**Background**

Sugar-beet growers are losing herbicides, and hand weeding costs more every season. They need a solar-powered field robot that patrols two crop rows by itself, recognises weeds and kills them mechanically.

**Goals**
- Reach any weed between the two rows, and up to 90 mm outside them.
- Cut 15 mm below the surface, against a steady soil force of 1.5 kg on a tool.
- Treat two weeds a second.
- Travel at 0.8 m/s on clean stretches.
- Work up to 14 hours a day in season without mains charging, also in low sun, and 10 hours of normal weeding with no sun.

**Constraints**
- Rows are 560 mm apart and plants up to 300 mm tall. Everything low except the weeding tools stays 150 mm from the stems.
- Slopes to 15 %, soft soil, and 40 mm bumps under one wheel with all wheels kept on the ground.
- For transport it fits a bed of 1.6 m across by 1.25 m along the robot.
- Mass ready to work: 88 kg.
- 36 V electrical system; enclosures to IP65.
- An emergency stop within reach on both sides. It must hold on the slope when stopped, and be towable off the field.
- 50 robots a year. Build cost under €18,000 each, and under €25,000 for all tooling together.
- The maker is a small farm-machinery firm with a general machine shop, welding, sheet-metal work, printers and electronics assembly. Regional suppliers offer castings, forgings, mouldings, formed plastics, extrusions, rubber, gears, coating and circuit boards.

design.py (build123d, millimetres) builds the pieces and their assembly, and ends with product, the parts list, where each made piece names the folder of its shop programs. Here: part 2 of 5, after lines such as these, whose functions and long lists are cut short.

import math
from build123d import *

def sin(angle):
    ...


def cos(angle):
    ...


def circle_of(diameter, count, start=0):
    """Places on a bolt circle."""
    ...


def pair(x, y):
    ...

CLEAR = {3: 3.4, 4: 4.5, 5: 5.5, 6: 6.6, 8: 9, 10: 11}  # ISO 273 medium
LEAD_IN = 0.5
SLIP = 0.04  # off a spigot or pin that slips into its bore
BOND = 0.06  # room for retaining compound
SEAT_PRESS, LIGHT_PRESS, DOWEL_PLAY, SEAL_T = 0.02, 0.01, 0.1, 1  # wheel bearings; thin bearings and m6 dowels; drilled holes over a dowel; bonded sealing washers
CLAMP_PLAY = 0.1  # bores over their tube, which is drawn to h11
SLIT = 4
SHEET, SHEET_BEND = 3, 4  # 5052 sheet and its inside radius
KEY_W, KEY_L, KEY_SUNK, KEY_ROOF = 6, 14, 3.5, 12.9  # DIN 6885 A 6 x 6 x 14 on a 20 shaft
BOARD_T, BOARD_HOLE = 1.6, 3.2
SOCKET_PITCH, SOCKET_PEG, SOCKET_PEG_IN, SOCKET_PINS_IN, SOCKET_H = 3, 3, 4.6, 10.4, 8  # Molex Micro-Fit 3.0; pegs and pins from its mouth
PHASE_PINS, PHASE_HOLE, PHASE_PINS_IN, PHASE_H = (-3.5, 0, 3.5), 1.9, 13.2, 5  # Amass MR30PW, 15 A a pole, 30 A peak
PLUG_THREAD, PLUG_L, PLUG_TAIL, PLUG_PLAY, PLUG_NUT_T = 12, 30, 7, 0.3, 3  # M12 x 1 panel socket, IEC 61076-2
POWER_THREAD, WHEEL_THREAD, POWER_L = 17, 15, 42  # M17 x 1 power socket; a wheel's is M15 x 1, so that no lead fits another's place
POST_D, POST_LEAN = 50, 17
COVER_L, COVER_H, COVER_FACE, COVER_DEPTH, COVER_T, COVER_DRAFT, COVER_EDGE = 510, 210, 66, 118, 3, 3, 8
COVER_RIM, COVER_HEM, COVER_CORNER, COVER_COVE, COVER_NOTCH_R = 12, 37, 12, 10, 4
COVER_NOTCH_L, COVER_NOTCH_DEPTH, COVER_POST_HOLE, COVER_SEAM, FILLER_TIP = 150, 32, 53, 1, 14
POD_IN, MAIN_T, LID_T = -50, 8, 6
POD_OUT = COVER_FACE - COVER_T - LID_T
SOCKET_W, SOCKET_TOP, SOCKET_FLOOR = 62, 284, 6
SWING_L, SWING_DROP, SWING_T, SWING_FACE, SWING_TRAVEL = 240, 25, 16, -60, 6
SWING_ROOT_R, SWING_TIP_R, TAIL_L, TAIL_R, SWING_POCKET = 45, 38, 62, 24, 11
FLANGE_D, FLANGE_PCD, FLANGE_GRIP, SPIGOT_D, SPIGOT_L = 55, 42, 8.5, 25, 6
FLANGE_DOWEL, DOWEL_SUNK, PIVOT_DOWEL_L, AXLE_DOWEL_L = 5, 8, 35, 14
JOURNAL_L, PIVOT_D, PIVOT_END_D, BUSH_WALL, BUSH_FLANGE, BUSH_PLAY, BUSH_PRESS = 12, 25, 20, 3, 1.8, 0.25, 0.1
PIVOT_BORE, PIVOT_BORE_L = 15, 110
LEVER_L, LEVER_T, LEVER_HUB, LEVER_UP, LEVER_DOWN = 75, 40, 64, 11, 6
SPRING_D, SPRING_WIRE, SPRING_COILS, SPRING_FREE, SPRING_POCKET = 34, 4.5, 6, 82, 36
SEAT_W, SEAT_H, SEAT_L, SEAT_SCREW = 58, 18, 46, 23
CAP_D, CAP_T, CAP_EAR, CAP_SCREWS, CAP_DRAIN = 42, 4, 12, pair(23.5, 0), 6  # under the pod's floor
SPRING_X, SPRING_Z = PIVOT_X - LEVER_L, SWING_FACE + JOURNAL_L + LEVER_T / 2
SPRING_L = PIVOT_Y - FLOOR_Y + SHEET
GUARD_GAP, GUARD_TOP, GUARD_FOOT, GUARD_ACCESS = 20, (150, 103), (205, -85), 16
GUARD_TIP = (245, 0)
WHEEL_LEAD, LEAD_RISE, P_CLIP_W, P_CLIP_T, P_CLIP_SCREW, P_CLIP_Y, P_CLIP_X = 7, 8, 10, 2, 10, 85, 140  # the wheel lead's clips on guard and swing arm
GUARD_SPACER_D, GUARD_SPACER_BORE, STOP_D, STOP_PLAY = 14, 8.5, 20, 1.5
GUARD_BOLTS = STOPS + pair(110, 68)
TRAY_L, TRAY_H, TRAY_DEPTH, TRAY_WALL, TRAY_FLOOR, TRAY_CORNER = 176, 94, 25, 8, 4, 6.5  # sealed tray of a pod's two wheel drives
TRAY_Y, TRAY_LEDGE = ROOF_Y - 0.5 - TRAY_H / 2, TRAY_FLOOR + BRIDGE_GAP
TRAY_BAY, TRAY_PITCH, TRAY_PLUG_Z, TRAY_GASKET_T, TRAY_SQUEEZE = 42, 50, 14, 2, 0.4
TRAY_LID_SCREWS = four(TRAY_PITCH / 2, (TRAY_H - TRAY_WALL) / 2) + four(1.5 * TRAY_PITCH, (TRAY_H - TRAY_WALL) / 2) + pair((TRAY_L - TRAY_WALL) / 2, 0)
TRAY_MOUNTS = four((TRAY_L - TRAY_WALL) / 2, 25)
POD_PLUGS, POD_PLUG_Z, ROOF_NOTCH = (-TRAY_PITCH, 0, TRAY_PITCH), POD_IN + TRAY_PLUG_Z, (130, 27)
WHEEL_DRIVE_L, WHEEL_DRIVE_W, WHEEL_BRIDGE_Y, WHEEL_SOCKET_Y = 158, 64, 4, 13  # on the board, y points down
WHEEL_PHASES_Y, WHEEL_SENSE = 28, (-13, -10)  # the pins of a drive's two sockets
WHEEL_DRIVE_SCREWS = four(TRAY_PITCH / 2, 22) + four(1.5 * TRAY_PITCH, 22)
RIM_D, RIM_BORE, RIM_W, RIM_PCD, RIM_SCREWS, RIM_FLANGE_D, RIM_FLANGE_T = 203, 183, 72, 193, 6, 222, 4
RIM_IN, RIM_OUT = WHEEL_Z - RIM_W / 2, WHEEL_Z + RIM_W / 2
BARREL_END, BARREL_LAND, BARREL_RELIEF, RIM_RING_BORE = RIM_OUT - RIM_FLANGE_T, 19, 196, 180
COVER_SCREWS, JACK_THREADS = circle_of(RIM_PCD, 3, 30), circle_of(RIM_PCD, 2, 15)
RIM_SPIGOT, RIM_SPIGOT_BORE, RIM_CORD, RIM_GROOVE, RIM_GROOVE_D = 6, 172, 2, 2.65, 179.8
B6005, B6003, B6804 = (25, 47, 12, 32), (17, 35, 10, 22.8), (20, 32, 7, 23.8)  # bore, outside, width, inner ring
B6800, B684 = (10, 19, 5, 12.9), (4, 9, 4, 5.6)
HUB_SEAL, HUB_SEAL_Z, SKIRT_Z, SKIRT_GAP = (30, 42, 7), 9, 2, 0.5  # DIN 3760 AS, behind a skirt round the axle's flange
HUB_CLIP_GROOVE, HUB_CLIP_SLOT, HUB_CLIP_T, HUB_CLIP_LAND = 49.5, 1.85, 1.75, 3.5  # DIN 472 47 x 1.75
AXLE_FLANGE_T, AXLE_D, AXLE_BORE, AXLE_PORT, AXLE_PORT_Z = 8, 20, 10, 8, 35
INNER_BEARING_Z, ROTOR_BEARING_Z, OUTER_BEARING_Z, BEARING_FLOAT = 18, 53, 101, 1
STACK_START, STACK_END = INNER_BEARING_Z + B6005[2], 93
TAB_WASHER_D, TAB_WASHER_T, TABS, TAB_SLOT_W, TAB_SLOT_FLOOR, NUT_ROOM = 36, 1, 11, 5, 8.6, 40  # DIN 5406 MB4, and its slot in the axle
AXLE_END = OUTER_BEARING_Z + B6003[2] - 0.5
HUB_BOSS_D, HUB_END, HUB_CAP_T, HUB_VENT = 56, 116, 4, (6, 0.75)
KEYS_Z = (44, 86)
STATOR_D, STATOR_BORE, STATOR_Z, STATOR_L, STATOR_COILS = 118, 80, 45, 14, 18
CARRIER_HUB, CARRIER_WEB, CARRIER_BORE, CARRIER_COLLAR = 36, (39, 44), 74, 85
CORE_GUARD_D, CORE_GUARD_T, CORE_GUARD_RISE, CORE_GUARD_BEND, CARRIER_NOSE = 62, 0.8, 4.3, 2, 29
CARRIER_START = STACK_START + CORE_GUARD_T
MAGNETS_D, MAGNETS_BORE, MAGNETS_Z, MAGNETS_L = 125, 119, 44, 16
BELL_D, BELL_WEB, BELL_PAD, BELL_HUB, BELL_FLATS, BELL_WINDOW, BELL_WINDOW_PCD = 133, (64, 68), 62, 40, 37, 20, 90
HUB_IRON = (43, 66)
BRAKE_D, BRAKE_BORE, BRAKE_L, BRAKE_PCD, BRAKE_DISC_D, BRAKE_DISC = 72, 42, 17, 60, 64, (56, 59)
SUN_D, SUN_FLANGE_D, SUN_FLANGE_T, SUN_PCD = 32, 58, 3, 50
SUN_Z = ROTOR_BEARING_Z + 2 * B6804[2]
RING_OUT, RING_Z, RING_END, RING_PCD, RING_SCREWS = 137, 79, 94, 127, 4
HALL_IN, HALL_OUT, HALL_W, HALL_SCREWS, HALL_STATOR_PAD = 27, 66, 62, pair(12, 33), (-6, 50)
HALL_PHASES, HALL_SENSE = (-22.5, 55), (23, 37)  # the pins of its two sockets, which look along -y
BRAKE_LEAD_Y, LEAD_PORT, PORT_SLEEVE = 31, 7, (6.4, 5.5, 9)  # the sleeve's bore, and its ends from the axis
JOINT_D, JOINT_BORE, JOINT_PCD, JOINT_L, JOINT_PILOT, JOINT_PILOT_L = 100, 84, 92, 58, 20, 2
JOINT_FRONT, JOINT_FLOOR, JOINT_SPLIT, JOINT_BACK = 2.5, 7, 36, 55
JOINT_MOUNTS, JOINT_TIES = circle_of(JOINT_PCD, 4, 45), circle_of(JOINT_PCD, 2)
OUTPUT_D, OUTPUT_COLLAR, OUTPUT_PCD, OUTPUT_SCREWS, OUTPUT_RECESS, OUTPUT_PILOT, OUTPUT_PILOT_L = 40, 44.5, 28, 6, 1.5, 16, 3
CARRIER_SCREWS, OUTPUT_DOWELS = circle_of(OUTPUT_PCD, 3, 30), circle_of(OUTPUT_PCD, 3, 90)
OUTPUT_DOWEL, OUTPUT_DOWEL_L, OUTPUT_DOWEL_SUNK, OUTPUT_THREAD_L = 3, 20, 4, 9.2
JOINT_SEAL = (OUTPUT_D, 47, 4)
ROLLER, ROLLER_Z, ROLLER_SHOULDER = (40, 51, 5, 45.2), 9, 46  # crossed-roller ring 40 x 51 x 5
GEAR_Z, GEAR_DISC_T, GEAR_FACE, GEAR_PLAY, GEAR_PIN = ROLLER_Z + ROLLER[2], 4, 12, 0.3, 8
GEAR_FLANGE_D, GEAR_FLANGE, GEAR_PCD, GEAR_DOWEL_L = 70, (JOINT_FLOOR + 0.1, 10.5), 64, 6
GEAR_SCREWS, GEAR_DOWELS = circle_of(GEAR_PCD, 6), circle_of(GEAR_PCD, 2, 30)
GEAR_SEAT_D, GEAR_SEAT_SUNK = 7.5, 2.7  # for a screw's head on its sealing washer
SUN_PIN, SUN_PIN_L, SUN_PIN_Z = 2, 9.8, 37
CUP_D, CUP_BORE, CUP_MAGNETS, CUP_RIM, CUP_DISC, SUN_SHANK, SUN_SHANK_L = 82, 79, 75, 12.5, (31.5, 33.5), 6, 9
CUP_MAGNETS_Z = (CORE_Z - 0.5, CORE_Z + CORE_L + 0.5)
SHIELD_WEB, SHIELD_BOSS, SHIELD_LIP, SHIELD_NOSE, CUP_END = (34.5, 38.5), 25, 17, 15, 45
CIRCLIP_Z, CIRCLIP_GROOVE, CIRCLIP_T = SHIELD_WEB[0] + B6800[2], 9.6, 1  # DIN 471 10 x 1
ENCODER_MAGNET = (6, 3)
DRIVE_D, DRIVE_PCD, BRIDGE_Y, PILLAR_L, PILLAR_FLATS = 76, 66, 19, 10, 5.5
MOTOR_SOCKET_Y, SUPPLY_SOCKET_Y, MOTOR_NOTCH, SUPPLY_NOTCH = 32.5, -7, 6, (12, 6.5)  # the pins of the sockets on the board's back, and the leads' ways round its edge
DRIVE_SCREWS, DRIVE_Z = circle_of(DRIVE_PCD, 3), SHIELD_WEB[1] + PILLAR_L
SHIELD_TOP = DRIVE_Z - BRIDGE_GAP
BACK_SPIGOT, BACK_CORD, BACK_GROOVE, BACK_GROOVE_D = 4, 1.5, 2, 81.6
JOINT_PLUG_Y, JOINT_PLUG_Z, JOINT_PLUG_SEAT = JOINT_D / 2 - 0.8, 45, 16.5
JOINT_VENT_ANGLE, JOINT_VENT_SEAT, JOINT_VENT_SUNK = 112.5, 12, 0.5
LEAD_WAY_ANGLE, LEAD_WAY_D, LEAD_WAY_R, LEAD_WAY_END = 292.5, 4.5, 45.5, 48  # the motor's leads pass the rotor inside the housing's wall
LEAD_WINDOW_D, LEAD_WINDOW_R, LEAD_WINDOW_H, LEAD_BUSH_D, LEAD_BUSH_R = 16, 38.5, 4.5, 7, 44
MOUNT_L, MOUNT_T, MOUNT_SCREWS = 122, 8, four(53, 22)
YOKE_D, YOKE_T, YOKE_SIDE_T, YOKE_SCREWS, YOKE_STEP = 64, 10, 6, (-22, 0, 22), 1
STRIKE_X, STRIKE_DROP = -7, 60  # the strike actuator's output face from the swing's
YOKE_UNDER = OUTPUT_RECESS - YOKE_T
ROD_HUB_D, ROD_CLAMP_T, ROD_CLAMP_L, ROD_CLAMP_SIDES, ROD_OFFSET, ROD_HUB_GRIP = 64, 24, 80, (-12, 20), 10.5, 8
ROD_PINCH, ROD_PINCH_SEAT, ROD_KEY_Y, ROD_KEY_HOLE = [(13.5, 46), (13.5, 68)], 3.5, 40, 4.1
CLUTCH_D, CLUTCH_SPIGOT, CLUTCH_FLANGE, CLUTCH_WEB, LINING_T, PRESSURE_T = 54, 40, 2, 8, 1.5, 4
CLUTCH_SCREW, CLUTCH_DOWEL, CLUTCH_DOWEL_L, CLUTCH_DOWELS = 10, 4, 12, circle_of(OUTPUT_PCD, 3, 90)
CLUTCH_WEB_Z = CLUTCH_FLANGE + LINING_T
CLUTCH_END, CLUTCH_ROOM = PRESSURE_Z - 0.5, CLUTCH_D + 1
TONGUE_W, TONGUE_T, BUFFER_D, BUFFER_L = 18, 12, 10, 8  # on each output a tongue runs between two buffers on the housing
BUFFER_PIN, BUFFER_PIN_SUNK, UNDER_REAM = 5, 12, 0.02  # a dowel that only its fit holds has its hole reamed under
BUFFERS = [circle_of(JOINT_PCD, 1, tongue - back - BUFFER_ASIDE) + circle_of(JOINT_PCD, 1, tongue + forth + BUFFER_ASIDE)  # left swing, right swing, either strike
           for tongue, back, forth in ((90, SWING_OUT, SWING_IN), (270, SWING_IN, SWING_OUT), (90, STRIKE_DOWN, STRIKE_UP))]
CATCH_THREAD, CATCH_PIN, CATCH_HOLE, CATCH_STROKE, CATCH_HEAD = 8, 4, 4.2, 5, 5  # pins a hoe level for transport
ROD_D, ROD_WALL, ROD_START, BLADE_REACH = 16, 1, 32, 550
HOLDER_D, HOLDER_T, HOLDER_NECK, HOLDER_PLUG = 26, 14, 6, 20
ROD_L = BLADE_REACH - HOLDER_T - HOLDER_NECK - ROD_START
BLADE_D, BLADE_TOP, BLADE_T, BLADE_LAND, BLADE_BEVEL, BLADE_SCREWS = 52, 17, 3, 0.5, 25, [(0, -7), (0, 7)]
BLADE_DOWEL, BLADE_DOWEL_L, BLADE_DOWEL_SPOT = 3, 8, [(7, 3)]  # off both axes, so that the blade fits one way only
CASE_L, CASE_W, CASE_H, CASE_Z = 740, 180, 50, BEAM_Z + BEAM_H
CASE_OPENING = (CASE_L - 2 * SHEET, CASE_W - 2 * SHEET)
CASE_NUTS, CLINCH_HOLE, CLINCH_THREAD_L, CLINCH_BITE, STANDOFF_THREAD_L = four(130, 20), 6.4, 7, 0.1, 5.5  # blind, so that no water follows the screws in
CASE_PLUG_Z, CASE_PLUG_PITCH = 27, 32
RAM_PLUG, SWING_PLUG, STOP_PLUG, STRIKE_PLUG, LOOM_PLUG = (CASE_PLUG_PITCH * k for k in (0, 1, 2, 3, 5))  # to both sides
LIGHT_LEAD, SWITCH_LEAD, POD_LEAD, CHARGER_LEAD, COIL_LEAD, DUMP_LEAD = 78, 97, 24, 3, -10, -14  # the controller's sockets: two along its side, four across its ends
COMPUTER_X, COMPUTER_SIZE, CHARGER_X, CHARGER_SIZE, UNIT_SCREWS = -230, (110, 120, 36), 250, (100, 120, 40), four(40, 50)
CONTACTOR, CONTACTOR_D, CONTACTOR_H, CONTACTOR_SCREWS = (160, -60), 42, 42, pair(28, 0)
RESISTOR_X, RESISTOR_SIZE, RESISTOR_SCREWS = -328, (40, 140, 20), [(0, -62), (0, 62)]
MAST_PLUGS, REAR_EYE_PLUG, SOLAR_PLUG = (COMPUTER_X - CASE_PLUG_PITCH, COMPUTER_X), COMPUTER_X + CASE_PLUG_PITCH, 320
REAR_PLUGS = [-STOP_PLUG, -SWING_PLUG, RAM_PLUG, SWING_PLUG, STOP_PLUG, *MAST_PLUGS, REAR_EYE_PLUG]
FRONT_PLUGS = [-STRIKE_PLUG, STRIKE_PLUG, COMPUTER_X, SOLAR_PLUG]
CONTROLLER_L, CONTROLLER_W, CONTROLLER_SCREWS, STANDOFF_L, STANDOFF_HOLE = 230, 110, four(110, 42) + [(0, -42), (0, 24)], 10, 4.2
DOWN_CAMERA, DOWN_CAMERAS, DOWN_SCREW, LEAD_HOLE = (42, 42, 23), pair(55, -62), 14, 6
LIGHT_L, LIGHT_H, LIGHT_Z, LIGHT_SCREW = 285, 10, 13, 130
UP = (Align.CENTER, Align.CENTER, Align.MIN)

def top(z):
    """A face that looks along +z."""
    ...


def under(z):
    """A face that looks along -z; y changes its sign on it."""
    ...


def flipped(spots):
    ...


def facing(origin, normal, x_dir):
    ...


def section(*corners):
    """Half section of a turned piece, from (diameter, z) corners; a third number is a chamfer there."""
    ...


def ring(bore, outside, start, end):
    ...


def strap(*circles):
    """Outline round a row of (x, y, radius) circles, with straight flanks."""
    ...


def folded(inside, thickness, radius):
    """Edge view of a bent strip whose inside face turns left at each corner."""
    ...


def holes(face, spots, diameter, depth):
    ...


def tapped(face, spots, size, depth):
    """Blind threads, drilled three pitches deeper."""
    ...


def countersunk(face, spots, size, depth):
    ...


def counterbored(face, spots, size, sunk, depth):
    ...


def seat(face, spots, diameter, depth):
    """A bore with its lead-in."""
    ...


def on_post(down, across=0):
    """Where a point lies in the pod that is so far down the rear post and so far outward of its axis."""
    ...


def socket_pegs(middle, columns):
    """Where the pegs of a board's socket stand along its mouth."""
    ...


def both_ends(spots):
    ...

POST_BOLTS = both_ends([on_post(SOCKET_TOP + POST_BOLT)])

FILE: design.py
def make_guard():
    """Shields the swing arms' roots on the crop's side."""
    half = [GUARD_FOOT, GUARD_TIP, GUARD_TOP]
    with BuildPart() as part:
        with BuildSketch() as outline:
            Polygon(*half, *[(-x, y) for x, y in reversed(half)], align=None)
            fillet(outline.vertices(), 60)
        extrude(amount=SHEET)
        holes(top(SHEET), GUARD_BOLTS, CLEAR[8], SHEET)
        holes(top(SHEET), POST_BOLTS, GUARD_ACCESS, SHEET)
        holes(top(SHEET), pair(POD_PLUGS[-1] - P_CLIP_SCREW, P_CLIP_Y), 3, SHEET)
    return part.part


def make_guard_spacer():
    with BuildPart() as part:
        revolve(section((GUARD_SPACER_BORE, 0), (GUARD_SPACER_D, 0, LEAD_IN), (GUARD_SPACER_D, GUARD_GAP, LEAD_IN), (GUARD_SPACER_BORE, GUARD_GAP)), Axis.Z)
    return part.part


def make_swing_arm():
    """The pivot is at the origin and z = 0 faces the wheel; the slot in its tail ends the travel both ways."""
    ends = [(0, 0), (SWING_L, 0)]
    screws = [(end + x, y) for end, _ in ends for x, y in circle_of(FLANGE_PCD, 4, 45)]
    with BuildPart() as part:
        extrude(strap((-TAIL_L, 0, TAIL_R), (0, 0, SWING_ROOT_R), (SWING_L, 0, SWING_TIP_R)), amount=-SWING_T)
        extrude(strap((FLANGE_D + 20, 0, SWING_ROOT_R - 11), (SWING_L - FLANGE_D - 10, 0, SWING_TIP_R - 7)), amount=-SWING_POCKET, mode=Mode.SUBTRACT)
        with BuildSketch():
            with Locations((-TAIL_L, 0)):
                SlotOverall(2 * TAIL_L * sin(SWING_TRAVEL) + STOP_D + 0.2, STOP_D + STOP_PLAY, rotation=90)
        extrude(amount=-SWING_T, mode=Mode.SUBTRACT)
        seat(top(0), ends, SPIGOT_D, SWING_T)
        counterbored(under(-SWING_T), screws, 6, SWING_T - FLANGE_GRIP, SWING_T)
        holes(top(0), [(P_CLIP_X, -P_CLIP_SCREW)], 3, SWING_T)
        holes(top(0), [(end + FLANGE_PCD / 2, 0) for end, _ in ends], FLANGE_DOWEL + DOWEL_PLAY, DOWEL_SUNK + 0.3)
    return part.part


def make_pivot_shaft():
    """z = 0 lies on the swing arm; its far shoulder keeps the lid's bush in"""
    end, shoulder = POD_OUT + LID_T - 1 - SWING_FACE, POD_OUT - BUSH_FLANGE - 0.6 - SWING_FACE
    journal, shaft, tip, spigot = FLANGE_D - BUSH_PLAY, PIVOT_D - 2 * SLIP, PIVOT_END_D - BUSH_PLAY, SPIGOT_D - SLIP
    dowel, *screws = circle_of(FLANGE_PCD, 8)
    with BuildPart() as part:
        revolve(section((0, -SPIGOT_L), (spigot, -SPIGOT_L, LEAD_IN), (spigot, 0), (journal, 0, 0.3), (journal, JOURNAL_L, LEAD_IN), (shaft, JOURNAL_L), (shaft, shoulder, LEAD_IN), (tip, shoulder), (tip, end, 1), (0, end)), Axis.Z)
        holes(under(-SPIGOT_L), [(0, 0)], PIVOT_BORE, PIVOT_BORE_L)
        holes(top(JOURNAL_L), screws, 6, JOURNAL_L)
        holes(top(JOURNAL_L), [dowel], FLANGE_DOWEL, JOURNAL_L)
    return part.part


def make_bush(bore, length):
    """Flanged bush; the flange bears on z = 0."""
    outside, flange = bore + 2 * BUSH_WALL + BUSH_PRESS, bore + 4 * BUSH_WALL
    with BuildPart() as part:
        revolve(section((bore, -BUSH_FLANGE, LEAD_IN), (flange, -BUSH_FLANGE), (flange, 0), (outside, 0), (outside, length, LEAD_IN), (bore, length)), Axis.Z)
    return part.part


def make_main_bush():
    """One goes into each face of the main plate: the swing arm bears on the outer flange and the lever on the inner."""
    return make_bush(FLANGE_D, MAIN_T / 2 - 0.2)


def make_lid_bush():
    return make_bush(PIVOT_END_D, LID_T - 0.5)


LEVER_DOWEL, *LEVER_SCREWS = circle_of(FLANGE_PCD, 4, 180 + SWING_DROP)


def make_spring_lever():
    """Screwed and dowelled to the pivot shaft, which it also keeps in its bushes; turned over, it serves the other end"""
    length = LEVER_L + SPRING_POCKET / 2 + 3
    with BuildPart() as part:
        with BuildSketch() as outline:
            Circle(LEVER_HUB / 2)
            with Locations((length / 2, (LEVER_UP - LEVER_DOWN) / 2)):
                RectangleRounded(length, LEVER_UP + LEVER_DOWN, 3)
            fillet([v for v in outline.vertices() if abs(math.hypot(v.X, v.Y) - LEVER_HUB / 2) < 0.01 and v.X > 0], 10)
        extrude(amount=LEVER_T / 2, both=True)
        holes(top(LEVER_T / 2), [(0, 0)], PIVOT_D, LEVER_T)
        holes(top(LEVER_T / 2), LEVER_SCREWS, CLEAR[6], LEVER_T)
        for face, spots in ((top(LEVER_T / 2), [LEVER_DOWEL]), (under(-LEVER_T / 2), flipped([LEVER_DOWEL]))):
            holes(face, spots, FLANGE_DOWEL + DOWEL_PLAY, PIVOT_DOWEL_L - DOWEL_SUNK - JOURNAL_L + 0.5)
        holes(Plane.XZ.offset(LEVER_DOWN), [(LEVER_L, 0)], SPRING_POCKET, LEVER_DOWN)
    return part.part


def make_spring_seat():
    """Guides the spring and takes the cap's screws; it stands on z = 0 with its back, at y = 0, on the main plate"""
    middle = POD_IN - SPRING_Z
    with BuildPart() as part:
        with BuildSketch():
            with Locations((0, -SEAT_L / 2)):
                RectangleRounded(SEAT_W, SEAT_L, 2)
        extrude(amount=SEAT_H)
        seat(under(0), [(0, -middle)], SPRING_POCKET, SEAT_H)
        holes(top(SEAT_H), [(x, middle + y) for x, y in CAP_SCREWS], 5, SEAT_H)
        tapped(facing((0, 0, SEAT_H / 2), (0, 1, 0), (1, 0, 0)), pair(SEAT_SCREW, 0), 6, 13.5)
    return part.part


def make_spring_cap():
    """Its screws catch while the spring is still free, and draw it up to its preload"""
    (left, _), (right, _) = CAP_SCREWS
    with BuildPart() as part:
        extrude(strap((left, 0, CAP_EAR / 2), (0, 0, CAP_D / 2), (right, 0, CAP_EAR / 2)), amount=CAP_T)
        holes(top(CAP_T), CAP_SCREWS, CLEAR[5], CAP_T)
        holes(top(CAP_T), [(0, 0)], CAP_DRAIN, CAP_T)
    return part.part


def make_spring():
    with BuildPart() as part:
        revolve(ring(SPRING_D - 2 * SPRING_WIRE, SPRING_D, 0, SPRING_L), Axis.Z)
    return part.part


def tray_outline(inset=0):
    with BuildSketch() as sketch:
        RectangleRounded(TRAY_L - 2 * inset, TRAY_H - 2 * inset, TRAY_CORNER)
    return sketch.sketch


def tray_wall(way):
    """The tray's upper (1) or lower (-1) wall, seen from outside, at the height of its sockets."""
    return facing((0, way * TRAY_H / 2, TRAY_PLUG_Z), (0, way, 0), (1, 0, 0))


def make_drive_tray():
    """z = 0 lies on the main plate, which takes its heat; the board rests on the ribs, with its power chips on the floors of the outer bays"""
    with BuildPart() as part:
        extrude(tray_outline(), amount=TRAY_DEPTH)
        extrude(top(TRAY_LEDGE) * tray_outline(TRAY_WALL), amount=TRAY_DEPTH, mode=Mode.SUBTRACT)
        with BuildSketch(top(TRAY_FLOOR)):
            with GridLocations(TRAY_PITCH, 0, 3, 1):
                RectangleRounded(TRAY_BAY, TRAY_H - 2 * TRAY_WALL, TRAY_CORNER)
        extrude(amount=TRAY_LEDGE, mode=Mode.SUBTRACT)
        tapped(top(TRAY_LEDGE), WHEEL_DRIVE_SCREWS, 3, 5.2)
        tapped(top(TRAY_DEPTH), TRAY_LID_SCREWS, 3, 8.5)
        tapped(under(0), TRAY_MOUNTS, 4, 9.5)
        holes(tray_wall(1), pair(TRAY_PITCH, 0), WHEEL_THREAD, TRAY_WALL)
        for way in (-1, 1):
            holes(tray_wall(way), [(0, 0)], POWER_THREAD, TRAY_WALL)
    return part.part


def make_tray_lid():
    """No lead is fast to it"""
    with BuildPart() as part:
        extrude(tray_outline(), amount=SHEET)
        countersunk(top(SHEET), TRAY_LID_SCREWS, 3, SHEET)
    return part.part


def make_tray_gasket():
    with BuildPart() as part:
        extrude(tray_outline(), amount=TRAY_GASKET_T)
        extrude(tray_outline(TRAY_WALL), amount=TRAY_GASKET_T, mode=Mode.SUBTRACT)
        holes(top(TRAY_GASKET_T), TRAY_LID_SCREWS, BOARD_HOLE, TRAY_GASKET_T)
    return part.part


def make_wheel_drive_board():
    """Two brushless drives; their chips face the tray's floor, and their sockets its lid."""
    with BuildPart() as part:
        Box(WHEEL_DRIVE_L, WHEEL_DRIVE_W, BOARD_T, align=UP)
        holes(top(BOARD_T), WHEEL_DRIVE_SCREWS, BOARD_HOLE, BOARD_T)
        holes(top(BOARD_T), [(x, WHEEL_SOCKET_Y + SOCKET_PEG_IN) for x in socket_pegs(0, 5)], SOCKET_PEG, BOARD_T)
        holes(top(BOARD_T), both_ends([(TRAY_PITCH + x, WHEEL_PHASES_Y) for x in PHASE_PINS]), PHASE_HOLE, BOARD_T)
    return part.part


def cover_form(inset, depth):
    """The white cover's outer body, or with an inset its inside; its face is at z = -inset."""
    radius = COVER_H / 2 - inset / cos(COVER_DRAFT) + inset * sin(COVER_DRAFT) / cos(COVER_DRAFT)
    with BuildPart() as part:
        with BuildSketch(top(-inset)):
            SlotCenterToCenter(COVER_L - COVER_H, 2 * radius)
        extrude(amount=inset - depth, taper=-COVER_DRAFT)
        fillet(part.faces().sort_by(Axis.Z)[-1].edges(), COVER_EDGE - inset)
    return part.part


def post_way(end, above=70):
    """Looks down a post from so far above its socket, in the cover's frame."""
    x, y = on_post(SOCKET_TOP - above)
    return facing((end * x, y, -COVER_FACE), (end * sin(POST_LEAN), cos(POST_LEAN), 0), (0, 0, 1))


def make_white_cover():
    """Wraps over the pod's top and plugs into the lid's grommets; its two slots let it slide off past the posts."""
    skin, room = cover_form(0, COVER_DEPTH), cover_form(COVER_T, COVER_DEPTH + 1)
    with BuildPart() as part:
        add(skin)
        add(room, mode=Mode.SUBTRACT)
        with BuildSketch(Plane.YZ) as trim:
            low, edge = -COVER_H, -COVER_DEPTH
            Polygon((low, edge - 1), (COVER_H, edge - 1), (COVER_H, edge), (COVER_HEM, edge), (COVER_HEM, -COVER_RIM), (low, -COVER_RIM), align=None)
            fillet(trim.vertices().sort_by_distance((COVER_HEM, edge))[0], COVER_CORNER)
            fillet(trim.vertices().sort_by_distance((COVER_HEM, -COVER_RIM))[0], COVER_COVE)
        extrude(amount=COVER_L, both=True, mode=Mode.SUBTRACT)
        with BuildSketch(Plane.XZ):
            with Locations((0, -COVER_DEPTH)):
                RectangleRounded(COVER_NOTCH_L, 2 * COVER_NOTCH_DEPTH, COVER_NOTCH_R)
        extrude(amount=-COVER_H, mode=Mode.SUBTRACT)
        for end in (-1, 1):
            with BuildSketch(post_way(end)):
                Circle(COVER_POST_HOLE / 2)
                with Locations((-COVER_DEPTH / 4, 0)):
                    Rectangle(COVER_DEPTH / 2, COVER_POST_HOLE)
            extrude(amount=-80, mode=Mode.SUBTRACT)
    return part.part


def make_filler(end):
    """Stands on a socket behind its post, and fills the white cover's slot flush."""
    skin, start = post_way(end, 0).to_local_coords(cover_form(0, COVER_DEPTH)), POD_IN + 0.5
    with BuildPart() as part:
        with BuildSketch():
            with Locations(((start - FILLER_TIP) / 2, 0)):
                Rectangle(-start - FILLER_TIP, COVER_POST_HOLE - 2 * COVER_SEAM)
            Circle(COVER_POST_HOLE / 2, mode=Mode.SUBTRACT)
        extrude(amount=60)
        add(skin, mode=Mode.INTERSECT)
    return part.part


def make_left_filler():
    return make_filler(-1)


def make_right_filler():
    return make_filler(1)


# ================================================================ Hub motor
def make_axle():
    """Stands still; the motor's lead comes in through its bore, and its cores leave at the port. The nut's thread ends the stack; the small bearing slides on the tip."""
    spigot, seal, bearing, tip, thread = SPIGOT_D - SLIP, HUB_SEAL[0], B6005[0], B6003[0] - LIGHT_PRESS, OUTER_BEARING_Z - BEARING_FLOAT
    with BuildPart() as part:
        revolve(section((0, -SPIGOT_L), (spigot, -SPIGOT_L, LEAD_IN), (spigot, 0), (FLANGE_D, 0, LEAD_IN), (FLANGE_D, AXLE_FLANGE_T, LEAD_IN), (seal, AXLE_FLANGE_T), (seal, INNER_BEARING_Z, LEAD_IN),
                        (bearing, INNER_BEARING_Z), (bearing, STACK_START - 0.5, LEAD_IN), (AXLE_D, STACK_START - 0.5), (AXLE_D, thread, LEAD_IN), (tip, thread), (tip, AXLE_END, 1), (0, AXLE_END)), Axis.Z)
        holes(under(-SPIGOT_L), [(0, 0)], AXLE_BORE, SPIGOT_L + AXLE_PORT_Z + AXLE_PORT / 2)
        holes(facing((0, AXLE_D / 2, AXLE_PORT_Z), (0, 1, 0), (1, 0, 0)), [(0, 0)], AXLE_PORT, AXLE_D / 2)
        holes(top(AXLE_FLANGE_T), circle_of(FLANGE_PCD, 4, 45), 6, AXLE_FLANGE_T)
        holes(under(0), [(FLANGE_PCD / 2, 0)], FLANGE_DOWEL + DOWEL_PLAY, AXLE_FLANGE_T - 1.7)
        with BuildSketch(Plane.XZ.offset(AXLE_D / 2)):
            with Locations(*[(0, z) for z in KEYS_Z]):
                SlotOverall(KEY_L, KEY_W, rotation=90)
        extrude(amount=-KEY_SUNK, mode=Mode.SUBTRACT)
        with Locations((0, -TAB_SLOT_FLOOR, KEYS_Z[1])):
            Box(TAB_SLOT_W, AXLE_D, thread - KEYS_Z[1], align=(Align.CENTER, Align.MAX, Align.MIN), mode=Mode.SUBTRACT)
    return part.part


def make_rim_barrel():
    with BuildPart() as part:
        revolve(section((RIM_BORE, RIM_IN, 1), (RIM_D, RIM_IN, LEAD_IN), (RIM_D, BARREL_END, LEAD_IN), (RIM_BORE, BARREL_END, 1)), Axis.Z)
        revolve(ring(RIM_BORE, BARREL_RELIEF, RIM_IN + BARREL_LAND, BARREL_END - BARREL_LAND), Axis.Z, mode=Mode.SUBTRACT)
        tapped(top(BARREL_END), circle_of(RIM_PCD, RIM_SCREWS), 5, 13.5)
        tapped(top(BARREL_END), COVER_SCREWS, 3, 9)
        tapped(under(RIM_IN), circle_of(RIM_PCD, RIM_SCREWS), 5, 13.5)
    return part.part


def make_rim_ring():
    """The outer rim flange: it comes off for a tyre change, and the motor stays shut."""
    with BuildPart() as part:
        revolve(ring(RIM_RING_BORE, RIM_FLANGE_D, 0, RIM_FLANGE_T), Axis.Z)
        holes(top(RIM_FLANGE_T), circle_of(RIM_PCD, RIM_SCREWS), CLEAR[5], RIM_FLANGE_T)
    return part.part


RIM_GROOVES = (RIM_IN + RIM_SPIGOT / 2, BARREL_END - RIM_SPIGOT / 2)


def make_inner_cover():
    """Rim flange with the seal and the larger bearing, which a shoulder and a circlip locate; its skirt keeps the mud off the seal."""
    face, spigot, rim, bearing, boss = RIM_IN - RIM_FLANGE_T, RIM_BORE - 2 * SLIP, RIM_IN + RIM_SPIGOT, B6005[1] - SEAT_PRESS, STACK_START + HUB_CLIP_LAND
    skirt = FLANGE_D + 2 * SKIRT_GAP
    with BuildPart() as part:
        revolve(section((HUB_SEAL[1], HUB_SEAL_Z, LEAD_IN), (skirt, HUB_SEAL_Z), (skirt, SKIRT_Z, LEAD_IN), (skirt + 6, SKIRT_Z, LEAD_IN), (skirt + 6, HUB_SEAL_Z), (skirt + 26, face),
                        (RIM_FLANGE_D, face, 1), (RIM_FLANGE_D, RIM_IN, 1), (spigot, RIM_IN), (spigot, rim, LEAD_IN), (RIM_SPIGOT_BORE, rim), (RIM_SPIGOT_BORE, RIM_IN), (HUB_BOSS_D, RIM_IN),
                        (HUB_BOSS_D, boss, LEAD_IN), (bearing, boss, LEAD_IN), (bearing, INNER_BEARING_Z), (HUB_SEAL[1], INNER_BEARING_Z)), Axis.Z)
        revolve(ring(bearing, HUB_CLIP_GROOVE, STACK_START, STACK_START + HUB_CLIP_SLOT), Axis.Z, mode=Mode.SUBTRACT)
        revolve(ring(RIM_GROOVE_D, RIM_BORE, RIM_GROOVES[0] - RIM_GROOVE / 2, RIM_GROOVES[0] + RIM_GROOVE / 2), Axis.Z, mode=Mode.SUBTRACT)
        holes(top(RIM_IN), circle_of(RIM_PCD, RIM_SCREWS), CLEAR[5], RIM_FLANGE_T)
    return part.part


HUB_FACE = RIM_OUT + RIM_FLANGE_T


def make_outer_cover():
    """Carries the ring gear and the small bearing, and goes on by hand; two rim screws in its threads jack it off."""
    spigot, rim, step, room, bearing, floor = RIM_BORE - 2 * SLIP, BARREL_END - RIM_SPIGOT, RING_END - 1.5, HUB_END - HUB_CAP_T, B6003[1] - SEAT_PRESS, OUTER_BEARING_Z + B6003[2]
    pilot, mouth = RIM_RING_BORE - 0.6, OUTER_BEARING_Z - BEARING_FLOAT
    with BuildPart() as part:
        revolve(section((0, HUB_END), (HUB_BOSS_D - 4, HUB_END), (HUB_BOSS_D + 20, HUB_FACE), (pilot, HUB_FACE, LEAD_IN), (pilot, RIM_OUT), (RIM_D, RIM_OUT, LEAD_IN), (RIM_D, BARREL_END, LEAD_IN),
                        (spigot, BARREL_END), (spigot, rim, LEAD_IN), (RIM_SPIGOT_BORE, rim), (RIM_SPIGOT_BORE, step), (RING_OUT + SLIP, step, LEAD_IN), (RING_OUT + SLIP, RING_END),
                        (NUT_ROOM, RING_END, LEAD_IN), (NUT_ROOM, mouth), (bearing, mouth, LEAD_IN), (bearing, floor), (B6003[1] - 5, floor), (B6003[1] - 5, room), (0, room)), Axis.Z)
        revolve(ring(RIM_GROOVE_D, RIM_BORE, RIM_GROOVES[1] - RIM_GROOVE / 2, RIM_GROOVES[1] + RIM_GROOVE / 2), Axis.Z, mode=Mode.SUBTRACT)
        holes(top(RIM_OUT), circle_of(RIM_PCD, RIM_SCREWS), CLEAR[5], RIM_FLANGE_T)
        countersunk(top(RIM_OUT), COVER_SCREWS, 3, RIM_FLANGE_T)
        holes(top(RIM_OUT), JACK_THREADS, 5, RIM_FLANGE_T)
        holes(top(HUB_FACE), circle_of(RING_PCD, RING_SCREWS, 45), CLEAR[5], HUB_FACE - RING_END)
        holes(top(HUB_END), [(0, 0)], HUB_VENT[0], HUB_CAP_T)
    return part.part


BRAKE_SCREWS = circle_of(BRAKE_PCD, 3, 30)


def keyway(start, end):
    """DIN 6885 keyway in a hub on the axle, toward -y."""
    with Locations((0, -KEY_ROOF / 2, start)):
        Box(KEY_W, KEY_ROOF, end - start, align=UP, mode=Mode.SUBTRACT)


def core_guard_face():
    """Corners of the face that looks at the cores, as (radius, z)."""
    root = CARRIER_NOSE / 2 + 1
    return [(AXLE_D / 2 + 0.1, CORE_GUARD_T), (root, CORE_GUARD_T), (root + CORE_GUARD_RISE, CORE_GUARD_T + CORE_GUARD_RISE), (CORE_GUARD_D / 2, CORE_GUARD_T + CORE_GUARD_RISE)]


def make_core_guard():
    """Stands still, clamped on the axle, and keeps the wheel lead's cores off the turning cover; z = 0 lies on the bearing's inner ring."""
    face, shift = core_guard_face(), CORE_GUARD_T * sin(22.5) / cos(22.5)
    back = [(r + aside, z - CORE_GUARD_T) for (r, z), aside in zip(face, (0, shift, shift, 0))]
    with BuildPart() as part:
        with BuildSketch(Plane.XZ) as wall:
            Polygon(*back, *reversed(face), align=None)
            for corner, outside in ((face[1], False), (back[1], True), (face[2], True), (back[2], False)):
                fillet(wall.vertices().sort_by_distance(corner)[0], CORE_GUARD_BEND + outside * CORE_GUARD_T)
        revolve(axis=Axis.Z)
    return part.part

def make_stator_carrier():
    """Keyed on the axle between two bearings; holds stator, brake and Hall board. Its open slot slides over the cores that stand out of the axle."""
    bore, core, (web, floor), end = AXLE_D + 0.02, STATOR_BORE - BOND, CARRIER_WEB, STATOR_Z + STATOR_L
    neck, outer, hub = CARRIER_START + 1, B6804[3] - 0.2, ROTOR_BEARING_Z - 2
    with BuildPart() as part:
        revolve(section((bore, CARRIER_START, LEAD_IN), (CARRIER_NOSE, CARRIER_START), (CARRIER_NOSE, neck), (CARRIER_HUB, neck + (CARRIER_HUB - CARRIER_NOSE) / 2), (CARRIER_HUB, web),
                        (CARRIER_COLLAR, web, LEAD_IN), (CARRIER_COLLAR, STATOR_Z), (core, STATOR_Z), (core, end, LEAD_IN), (CARRIER_BORE, end), (CARRIER_BORE, floor), (CARRIER_HUB, floor),
                        (CARRIER_HUB, hub), (outer, hub), (outer, ROTOR_BEARING_Z), (bore, ROTOR_BEARING_Z)), Axis.Z)
        keyway(STACK_START, ROTOR_BEARING_Z)
        with Locations((0, CARRIER_HUB / 2, STACK_START)):
            Box(AXLE_PORT, CARRIER_HUB, web - STACK_START, align=UP, mode=Mode.SUBTRACT)
        countersunk(under(web), flipped(BRAKE_SCREWS), 3, floor - web)
        holes(top(floor), HALL_SCREWS, 3, floor - web)
        holes(top(floor), [(0, BRAKE_LEAD_Y)], LEAD_PORT, floor - web)
    return part.part


SUN_SCREWS = circle_of(SUN_PCD, 3)


def flatted(diameter, flats):
    """A circle with two flats."""
    with BuildSketch() as sketch:
        Circle(diameter / 2)
        Rectangle(diameter, flats, mode=Mode.INTERSECT)
    return sketch.sketch


def make_rotor_bell():
    """Carries the back iron and the sun gear; the flats of its hub drive the brake's disc."""
    (web, back), hub, rim, bearing = BELL_WEB, ROTOR_BEARING_Z - 1, MAGNETS_Z + MAGNETS_L, B6804[1] - LIGHT_PRESS
    with BuildPart() as part:
        revolve(section((0, BELL_PAD), (SUN_FLANGE_D, BELL_PAD), (SUN_FLANGE_D, web), (MAGNETS_BORE, web), (MAGNETS_BORE, rim), (MAGNETS_D, rim, 0.3), (MAGNETS_D, HUB_IRON[1]), (BELL_D, HUB_IRON[1]),
                        (BELL_D, back, LEAD_IN), (SUN_FLANGE_D + SLIP, back, 0.3), (SUN_FLANGE_D + SLIP, SUN_Z), (0, SUN_Z)), Axis.Z)
        extrude(top(hub) * flatted(BELL_HUB, BELL_FLATS), amount=BELL_PAD - hub)
        seat(top(SUN_Z), [(0, 0)], bearing, SUN_Z - ROTOR_BEARING_Z)
        holes(top(SUN_Z), [(0, 0)], B6804[1] - 3, SUN_Z - hub)
        holes(top(SUN_Z), SUN_SCREWS, 3, SUN_Z - BELL_PAD)
        holes(top(back), circle_of(BELL_WINDOW_PCD, 6), BELL_WINDOW, back - web)
    return part.part


def make_back_iron(bore, outside, start, end):
    """Steel ring that closes the magnets' flux."""
    with BuildPart() as part:
        revolve(section((bore + BOND, start, 0.3), (outside, start), (outside, end), (bore + BOND, end, 0.3)), Axis.Z)
    return part.part


def make_hub_back_iron():
    return make_back_iron(MAGNETS_D, BELL_D, *HUB_IRON)


def make_hall_board():
    """Three Hall sensors that look at the ends of the magnets; the wheel lead plugs into its underside."""
    with BuildPart() as part:
        with BuildSketch() as outline:
            Circle(HALL_OUT)
            with Locations((0, HALL_IN + HALL_OUT / 2)):
                Rectangle(HALL_W, HALL_OUT, mode=Mode.INTERSECT)
        extrude(amount=BOARD_T)
        holes(top(BOARD_T), HALL_SCREWS, BOARD_HOLE, BOARD_T)
        holes(top(BOARD_T), [(HALL_PHASES[0] + x, HALL_PHASES[1]) for x in PHASE_PINS], PHASE_HOLE, BOARD_T)
    return part.part


# ================================================================ Arm actuator
LEAD_WAY, LEAD_WINDOW, LEAD_BUSH = (circle_of(2 * radius, 1, LEAD_WAY_ANGLE) for radius in (LEAD_WAY_R, LEAD_WINDOW_R, LEAD_BUSH_R))
VENT_WAY = (cos(JOINT_VENT_ANGLE), sin(JOINT_VENT_ANGLE), 0)
VENT_SIDE = facing(Vector(VENT_WAY) * JOINT_D / 2 + (0, 0, JOINT_PLUG_Z), VENT_WAY, (0, 0, 1))


def make_joint_housing():
    """Its spigot centres the ring gear and clamps the crossed-roller ring into it; the holes in its face take the buffers' pins for any axis, and the transport catch."""
    seal, spigot, pins = JOINT_FRONT + JOINT_SEAL[2], ROLLER[1] - SLIP, flipped([spot for spots in BUFFERS for spot in spots])
    with BuildPart() as part:
        revolve(section((JOINT_SEAL[1], JOINT_FRONT, 0.3), (JOINT_D, JOINT_FRONT, 1), (JOINT_D, JOINT_SPLIT, LEAD_IN), (JOINT_BORE, JOINT_SPLIT, LEAD_IN), (JOINT_BORE, JOINT_FLOOR), (spigot, JOINT_FLOOR),
                        (spigot, ROLLER_Z), (ROLLER_SHOULDER, ROLLER_Z), (ROLLER_SHOULDER, seal), (JOINT_SEAL[1], seal)), Axis.Z)
        tapped(top(JOINT_SPLIT), JOINT_MOUNTS, 4, 14)
        tapped(top(JOINT_SPLIT), JOINT_TIES, 3, 10)
        holes(top(JOINT_FLOOR), GEAR_DOWELS, OUTPUT_DOWEL + DOWEL_PLAY, GEAR_DOWEL_L / 2)
        holes(top(JOINT_SPLIT), LEAD_WAY, LEAD_WAY_D, JOINT_SPLIT - JOINT_FLOOR)
        holes(top(JOINT_FLOOR + LEAD_WINDOW_H), LEAD_WINDOW, LEAD_WINDOW_D, LEAD_WINDOW_H)
        holes(under(JOINT_FRONT), GEAR_SCREWS, CLEAR[3], JOINT_FLOOR - JOINT_FRONT)
        holes(under(JOINT_FRONT), GEAR_SCREWS, GEAR_SEAT_D, GEAR_SEAT_SUNK)
        seat(under(JOINT_FRONT), pins, BUFFER_PIN - UNDER_REAM, BUFFER_PIN_SUNK)
        holes(under(JOINT_FRONT), pins, BUFFER_PIN - 0.2, BUFFER_PIN_SUNK + 1)
        holes(under(JOINT_FRONT), flipped([(0, JOINT_PCD / 2)]), CATCH_HOLE, CATCH_STROKE)
    return part.part


def shield_boss():
    """Round the bearing, and out under the drive's power chip."""
    return strap((0, 0, SHIELD_BOSS / 2), (0, -BRIDGE_Y, SHIELD_NOSE / 2))


def make_end_shield():
    """Bears the rotor, and houses the drive board behind its web; its boss comes up to the power chip and takes its heat."""
    (front, floor), bearing, spigot = SHIELD_WEB, B6800[1] + SLIP / 2, JOINT_BORE - 2 * SLIP
    with BuildPart() as part:
        revolve(section((0, front), (spigot, front, LEAD_IN), (spigot, JOINT_SPLIT), (JOINT_D, JOINT_SPLIT, LEAD_IN), (JOINT_D, JOINT_BACK, LEAD_IN), (JOINT_BORE, JOINT_BACK, LEAD_IN), (JOINT_BORE, floor), (0, floor)), Axis.Z)
        extrude(top(floor) * shield_boss(), amount=SHIELD_TOP - floor)
        seat(under(front), [(0, 0)], bearing, B6800[2])
        holes(top(SHIELD_TOP), [(0, 0)], SHIELD_LIP, SHIELD_TOP - front)
        holes(top(JOINT_BACK), JOINT_MOUNTS, CLEAR[4], JOINT_BACK - JOINT_SPLIT)
        holes(top(JOINT_BACK), JOINT_TIES, CLEAR[3], JOINT_BACK - JOINT_SPLIT)
        holes(top(floor), DRIVE_SCREWS, 3, floor - front)
        holes(under(front), flipped(LEAD_BUSH), LEAD_BUSH_D, LEAD_WAY_END - front)
        side = facing((0, JOINT_D / 2, JOINT_PLUG_Z), (0, 1, 0), (1, 0, 0))
        holes(side, [(0, 0)], JOINT_PLUG_SEAT, JOINT_D / 2 - JOINT_PLUG_Y)
        holes(side, [(0, 0)], PLUG_THREAD, (JOINT_D - JOINT_BORE) / 2 + 1)
        holes(VENT_SIDE, [(0, 0)], JOINT_VENT_SEAT, JOINT_VENT_SUNK)
        holes(VENT_SIDE, [(0, 0)], HUB_VENT[0], (JOINT_D - JOINT_BORE) / 2 + 1)
    return part.part


def make_joint_drive_board():
    """The brushless drive of one arm axis; its middle chip reads the rotor's magnet, and both leads plug into its back."""
    with BuildPart() as part:
        with BuildSketch():
            Circle(DRIVE_D / 2)
            with Locations(*flipped(circle_of(DRIVE_D, 1, LEAD_WAY_ANGLE))):
                Circle(MOTOR_NOTCH / 2, mode=Mode.SUBTRACT)
            with Locations((0, -DRIVE_D / 2)):
                RectangleRounded(SUPPLY_NOTCH[0], 2 * SUPPLY_NOTCH[1], 2, mode=Mode.SUBTRACT)
        extrude(amount=BOARD_T)
        holes(top(BOARD_T), DRIVE_SCREWS, BOARD_HOLE, BOARD_T)
    return part.part


BACK_GROOVE_Z = JOINT_BACK - BACK_SPIGOT / 2


def make_joint_back():
    spigot, rim, pilot = JOINT_BORE - 2 * SLIP, JOINT_BACK - BACK_SPIGOT, JOINT_PILOT - SLIP
    with BuildPart() as part:
        revolve(section((0, JOINT_BACK), (DRIVE_D + 2, JOINT_BACK), (DRIVE_D + 2, rim), (spigot, rim, 0.3), (spigot, JOINT_BACK), (JOINT_D, JOINT_BACK, 0.3), (JOINT_D, JOINT_L), (pilot, JOINT_L),
                        (pilot, JOINT_L + JOINT_PILOT_L, LEAD_IN), (0, JOINT_L + JOINT_PILOT_L)), Axis.Z)
        revolve(ring(BACK_GROOVE_D, JOINT_BORE, BACK_GROOVE_Z - BACK_GROOVE / 2, BACK_GROOVE_Z + BACK_GROOVE / 2), Axis.Z, mode=Mode.SUBTRACT)
        holes(top(JOINT_L), JOINT_MOUNTS, CLEAR[4], JOINT_L - JOINT_BACK)
        countersunk(top(JOINT_L), JOINT_TIES, 3, JOINT_L - JOINT_BACK)
    return part.part


def make_rotor_cup():
    """Rotor disc and shaft, of aluminium so that it leaves the encoder magnet in its end its field; the sun is bonded and pinned into its front."""
    (floor, back), shaft, collar, magnet = CUP_DISC, B6800[0] + LIGHT_PRESS, B6800[3] - 0.3, ENCODER_MAGNET[0] + 0.1
    rim, pocket = CUP_MAGNETS_Z[1], CUP_END - ENCODER_MAGNET[1]
    with BuildPart() as part:
        revolve(section((CUP_MAGNETS, rim), (CUP_BORE, rim, 0.3), (CUP_BORE, back), (collar, back), (collar, SHIELD_WEB[0]), (shaft, SHIELD_WEB[0]), (shaft, CUP_END, 0.3), (magnet, CUP_END), (magnet, pocket), (0, pocket),
                        (0, floor + SUN_SHANK_L), (SUN_SHANK, floor + SUN_SHANK_L), (SUN_SHANK, floor), (CUP_MAGNETS, floor)), Axis.Z)
        revolve(ring(CIRCLIP_GROOVE, shaft, CIRCLIP_Z, CIRCLIP_Z + CIRCLIP_T + 0.1), Axis.Z, mode=Mode.SUBTRACT)
        holes(Plane.YZ.offset(shaft), [(0, SUN_PIN_Z)], SUN_PIN, 2 * shaft)
    return part.part


def make_joint_back_iron():
    return make_back_iron(CUP_BORE, CUP_D, CUP_RIM, CUP_DISC[1])


def make_output_flange():
    """With the planet carrier it clamps the crossed-roller ring; three dowels pass the torque through it."""
    outside, end = OUTPUT_D - SLIP, GEAR_Z - 0.2
    with BuildPart() as part:
        revolve(section((0, 0), (outside, 0, LEAD_IN), (outside, JOINT_FLOOR), (OUTPUT_COLLAR, JOINT_FLOOR), (OUTPUT_COLLAR, ROLLER_Z), (ROLLER[0], ROLLER_Z), (ROLLER[0], end, 0.3),
                        (OUTPUT_PILOT, end, 0.3), (OUTPUT_PILOT, end - OUTPUT_PILOT_L), (0, end - OUTPUT_PILOT_L)), Axis.Z)
        tapped(under(0), circle_of(OUTPUT_PCD, OUTPUT_SCREWS), 4, OUTPUT_THREAD_L)
        holes(top(end), OUTPUT_DOWELS, OUTPUT_DOWEL, end)
        countersunk(under(0), flipped(CARRIER_SCREWS), 4, end)
    return part.part


# ================================================================ Hoe arm
def make_arm_mount():
    with BuildPart() as part:
        with BuildSketch():
            RectangleRounded(MOUNT_L, JOINT_D, 25)
        extrude(amount=MOUNT_T)
        holes(top(MOUNT_T), [(0, 0)], JOINT_PILOT, MOUNT_T)
        countersunk(top(MOUNT_T), JOINT_MOUNTS, 4, MOUNT_T)
        holes(top(MOUNT_T), MOUNT_SCREWS, 6, MOUNT_T)
    return part.part


YOKE_X = STRIKE_X + JOINT_L
YOKE_MID = YOKE_UNDER + YOKE_T / 2


def tongued(outline, hub, way):
    """An outline with a tongue that stands out from its hub at this angle."""
    with BuildSketch() as sketch:
        add(outline)
        with Locations(Rot(0, 0, way)), Locations((JOINT_PCD / 4, 0)):
            SlotCenterToCenter(JOINT_PCD / 2, TONGUE_W)
        fillet([v for v in sketch.vertices() if abs(math.hypot(v.X, v.Y) - hub / 2) < 0.01 and abs(v.X * cos(way) + v.Y * sin(way) - math.sqrt(hub**2 - TONGUE_W**2) / 2) < 0.01], 8.5)
    return sketch.sketch


def make_yoke_top():
    """z = 0 lies on the swing actuator's flange."""
    reach = YOKE_X + YOKE_STEP
    with BuildSketch() as outline:
        Circle(YOKE_D / 2)
        with Locations((reach / 2, 0)):
            Rectangle(reach, YOKE_D)
    with BuildPart() as part:
        extrude(top(YOKE_UNDER) * tongued(outline.sketch, YOKE_D, 180), amount=YOKE_T)
        seat(top(OUTPUT_RECESS), [(0, 0)], OUTPUT_D, OUTPUT_RECESS)
        countersunk(under(YOKE_UNDER), circle_of(OUTPUT_PCD, OUTPUT_SCREWS), 4, YOKE_T)
        holes(top(0), OUTPUT_DOWELS, OUTPUT_DOWEL + DOWEL_PLAY, OUTPUT_DOWEL_SUNK)
        tapped(Plane.YZ.offset(reach), [(y, YOKE_MID) for y in YOKE_SCREWS], 5, 13)
    return part.part


def make_yoke_side():
    """z = 0 lies on the strike actuator's back, y is up; the yoke's top sits on its step."""
    head = STRIKE_DROP + OUTPUT_RECESS
    with BuildPart() as part:
        with BuildSketch():
            Circle(JOINT_D / 2 + 2)
            Polygon(((JOINT_D / 2 + 2) * cos(30), (JOINT_D / 2 + 2) * sin(30)), (YOKE_D / 2, head), (-YOKE_D / 2, head), (-(JOINT_D / 2 + 2) * cos(30), (JOINT_D / 2 + 2) * sin(30)), align=None)
        extrude(amount=YOKE_SIDE_T)
        with Locations((0, head, 0)):
            Box(JOINT_D, 2 * YOKE_T, YOKE_STEP, align=UP, mode=Mode.SUBTRACT)
        seat(under(0), [(0, 0)], JOINT_PILOT, YOKE_SIDE_T)
        countersunk(top(YOKE_SIDE_T), JOINT_MOUNTS, 4, YOKE_SIDE_T)
        holes(top(YOKE_SIDE_T), [(x, STRIKE_DROP + YOKE_MID) for x in YOKE_SCREWS], CLEAR[5], YOKE_SIDE_T)
    return part.part


ROD_CLAMP_FACE, TONGUE_FACE, CATCH_SPOT = ROD_CLAMP_T - OUTPUT_RECESS, TONGUE_T - OUTPUT_RECESS, [(0, -JOINT_PCD / 2)]


def make_clutch_hub():
    """z = 0 lies on the strike actuator's flange; the rod clamp turns on its spigot when the linings slip"""
    spigot = CLUTCH_SPIGOT - 2 * SLIP
    with BuildPart() as part:
        revolve(section((0, 0), (OUTPUT_D, 0), (OUTPUT_D, -OUTPUT_RECESS, LEAD_IN), (CLUTCH_D, -OUTPUT_RECESS, LEAD_IN), (CLUTCH_D, CLUTCH_FLANGE), (spigot, CLUTCH_FLANGE),
                        (spigot, CLUTCH_END, LEAD_IN), (0, CLUTCH_END)), Axis.Z)
        holes(top(CLUTCH_END), [(0, 0)], CLUTCH_SCREW, CLUTCH_END)
        counterbored(top(CLUTCH_END), circle_of(OUTPUT_PCD, OUTPUT_SCREWS), 4, CLUTCH_END - ROD_HUB_GRIP, CLUTCH_END)
        holes(top(CLUTCH_END), CLUTCH_DOWELS, CLUTCH_DOWEL - UNDER_REAM, CLUTCH_END)
        holes(under(0), OUTPUT_DOWELS, OUTPUT_DOWEL + DOWEL_PLAY, OUTPUT_DOWEL_SUNK)
    return part.part


def make_pressure_plate():
    """Slides on the hub's dowels, under the disc spring"""
    with BuildPart() as part:
        revolve(section((CLEAR[CLUTCH_SCREW], 0), (CLUTCH_D, 0), (CLUTCH_D, PRESSURE_T, LEAD_IN), (CLEAR[CLUTCH_SCREW], PRESSURE_T)), Axis.Z)
        holes(top(PRESSURE_T), CLUTCH_DOWELS, CLUTCH_DOWEL + DOWEL_PLAY, PRESSURE_T)
    return part.part


def make_rod_clamp():
    """Its web lies between the clutch's linings, and z = 0 is the strike actuator's flange; the rod leaves along y, and a screw into its wall clocks it."""
    low, high = ROD_CLAMP_SIDES
    with BuildSketch() as outline:
        Circle(ROD_HUB_D / 2)
        with Locations(((low + high) / 2, ROD_CLAMP_L / 2)):
            RectangleRounded(high - low, ROD_CLAMP_L, 3)
        fillet([v for v in outline.vertices() if abs(math.hypot(v.X, v.Y) - ROD_HUB_D / 2) < 0.01 and v.Y > 1], 12)
    with BuildPart() as part:
        extrude(top(-OUTPUT_RECESS) * outline.sketch, amount=ROD_CLAMP_T)
        extrude(top(-OUTPUT_RECESS) * tongued(outline.sketch, ROD_HUB_D, 270), amount=TONGUE_T)
        holes(top(TONGUE_FACE), CATCH_SPOT, CATCH_THREAD, TONGUE_T)
        holes(under(-OUTPUT_RECESS), [(0, 0)], CLUTCH_ROOM, OUTPUT_RECESS + CLUTCH_WEB_Z)
        holes(top(ROD_CLAMP_FACE), [(0, 0)], CLUTCH_ROOM, ROD_CLAMP_FACE - CLUTCH_WEB_Z - CLUTCH_WEB)
        seat(under(CLUTCH_WEB_Z), [(0, 0)], CLUTCH_SPIGOT, CLUTCH_WEB)
        seat(facing((0, ROD_CLAMP_L, ROD_OFFSET), (0, 1, 0), (1, 0, 0)), [(0, 0)], ROD_D + CLAMP_PLAY, ROD_CLAMP_L - ROD_START)
        with BuildSketch(Plane.YZ):
            with Locations((ROD_CLAMP_L, ROD_OFFSET)):
                SlotOverall(2 * (ROD_CLAMP_L - ROD_START - 6), SLIT)
        extrude(amount=high + 1, mode=Mode.SUBTRACT)
        counterbored(top(ROD_CLAMP_FACE), ROD_PINCH, 5, ROD_PINCH_SEAT, ROD_CLAMP_FACE - ROD_OFFSET)
        holes(top(ROD_OFFSET), ROD_PINCH, 5, ROD_OFFSET + OUTPUT_RECESS)
        holes(top(ROD_CLAMP_FACE), [(0, ROD_KEY_Y)], 4, ROD_CLAMP_FACE - ROD_OFFSET)
    return part.part


def make_hoe_rod():
    with BuildPart() as part:
        revolve(ring(ROD_D - 2 * ROD_WALL, ROD_D, 0, ROD_L), Axis.Z)
        holes(Plane.YZ.offset(ROD_D / 2), [(0, ROD_KEY_Y - ROD_START)], ROD_KEY_HOLE, ROD_D / 2)
    return part.part


def make_blade_holder():
    """Welded into the rod's end, in a jig that clocks it to the rod's hole; the blade lies on z = 0."""
    plug, shoulder = ROD_D - 2 * ROD_WALL - 0.3, -HOLDER_T - HOLDER_NECK
    with BuildPart() as part:
        revolve(section((0, 0), (HOLDER_D, 0, LEAD_IN), (HOLDER_D, -HOLDER_T), (ROD_D, shoulder), (plug, shoulder), (plug, shoulder - HOLDER_PLUG, 1), (0, shoulder - HOLDER_PLUG)), Axis.Z)
        tapped(top(0), BLADE_SCREWS, 5, 9)
        holes(top(0), BLADE_DOWEL_SPOT, BLADE_DOWEL + DOWEL_PLAY, BLADE_DOWEL_L - BLADE_T)
    return part.part


def make_blade():
    """Round hoe with a flat top, bevelled on the side away from the rod."""
    run = (BLADE_T - BLADE_LAND) * cos(BLADE_BEVEL) / sin(BLADE_BEVEL)
    with BuildPart() as part:
        revolve(section((0, 0), (BLADE_D, 0), (BLADE_D, BLADE_LAND), (BLADE_D - 2 * run, BLADE_T), (0, BLADE_T)), Axis.Z)
        split(bisect_by=Plane.XZ.offset(-BLADE_TOP), keep=Keep.TOP)
        holes(top(BLADE_T), BLADE_SCREWS, CLEAR[5], BLADE_T)
        holes(top(BLADE_T), BLADE_DOWEL_SPOT, CLEAR[BLADE_DOWEL], BLADE_T)
    return part.part


# ================================================================ Electronics box and camera housings
def case_wall(way):
    """The box's rear (1) or front (-1) wall, seen from outside, with x as in the box."""
    return facing((0, way * CASE_W / 2, 0), (0, way, 0), (1, 0, 0))


CASE_UNIT_SCREWS = [(at[0] + x, at[1] + y) for at, spots in (((COMPUTER_X, 0), UNIT_SCREWS), ((CHARGER_X, 0), UNIT_SCREWS), (CONTACTOR, CONTACTOR_SCREWS), ((RESISTOR_X, 0), RESISTOR_SCREWS))
                    for x, y in spots]
DOWN_SCREWS = [(x + way * DOWN_SCREW, y) for x, y in DOWN_CAMERAS for way in (-1, 1)]


def make_case():
    """Floor and long walls; the two ends and the rim are welded to it all round."""
    inner = CASE_OPENING[1] / 2
    with BuildPart() as part:
        extrude(Plane.YZ * folded([(-inner, CASE_H), (-inner, SHEET), (inner, SHEET), (inner, CASE_H)], SHEET, SHEET_BEND), amount=CASE_L / 2, both=True)
        for spots, diameter in ((CASE_NUTS, CLINCH_HOLE), (CONTROLLER_SCREWS, STANDOFF_HOLE), (CASE_UNIT_SCREWS, CLEAR[4]), (DOWN_SCREWS, CLEAR[3]), (DOWN_CAMERAS, LEAD_HOLE)):
            holes(top(SHEET), spots, diameter, SHEET)
        holes(case_wall(1), pair(LOOM_PLUG, -CASE_PLUG_Z), POWER_THREAD + PLUG_PLAY, SHEET)
        for way, plugs in ((1, [*REAR_PLUGS, -SOLAR_PLUG]), (-1, FRONT_PLUGS)):
            holes(case_wall(way), [(x, -way * CASE_PLUG_Z) for x in plugs], PLUG_THREAD + PLUG_PLAY, SHEET)
            holes(case_wall(way), pair(LIGHT_SCREW, -way * LIGHT_Z), CLEAR[3], SHEET)
            holes(case_wall(way), [(LIGHT_LEAD, -way * LIGHT_Z)], CLEAR[4], SHEET)
    return part.part


def make_case_end():
    """Stands between the walls; y is up, and z = 0 is its inner face."""
    with BuildPart() as part:
        with BuildSketch() as outline:
            with Locations((0, (CASE_H + SHEET) / 2)):
                Rectangle(CASE_OPENING[1], CASE_H - SHEET)
            fillet(outline.vertices().group_by(Axis.Y)[0], SHEET_BEND)
        extrude(amount=SHEET)
    return part.part
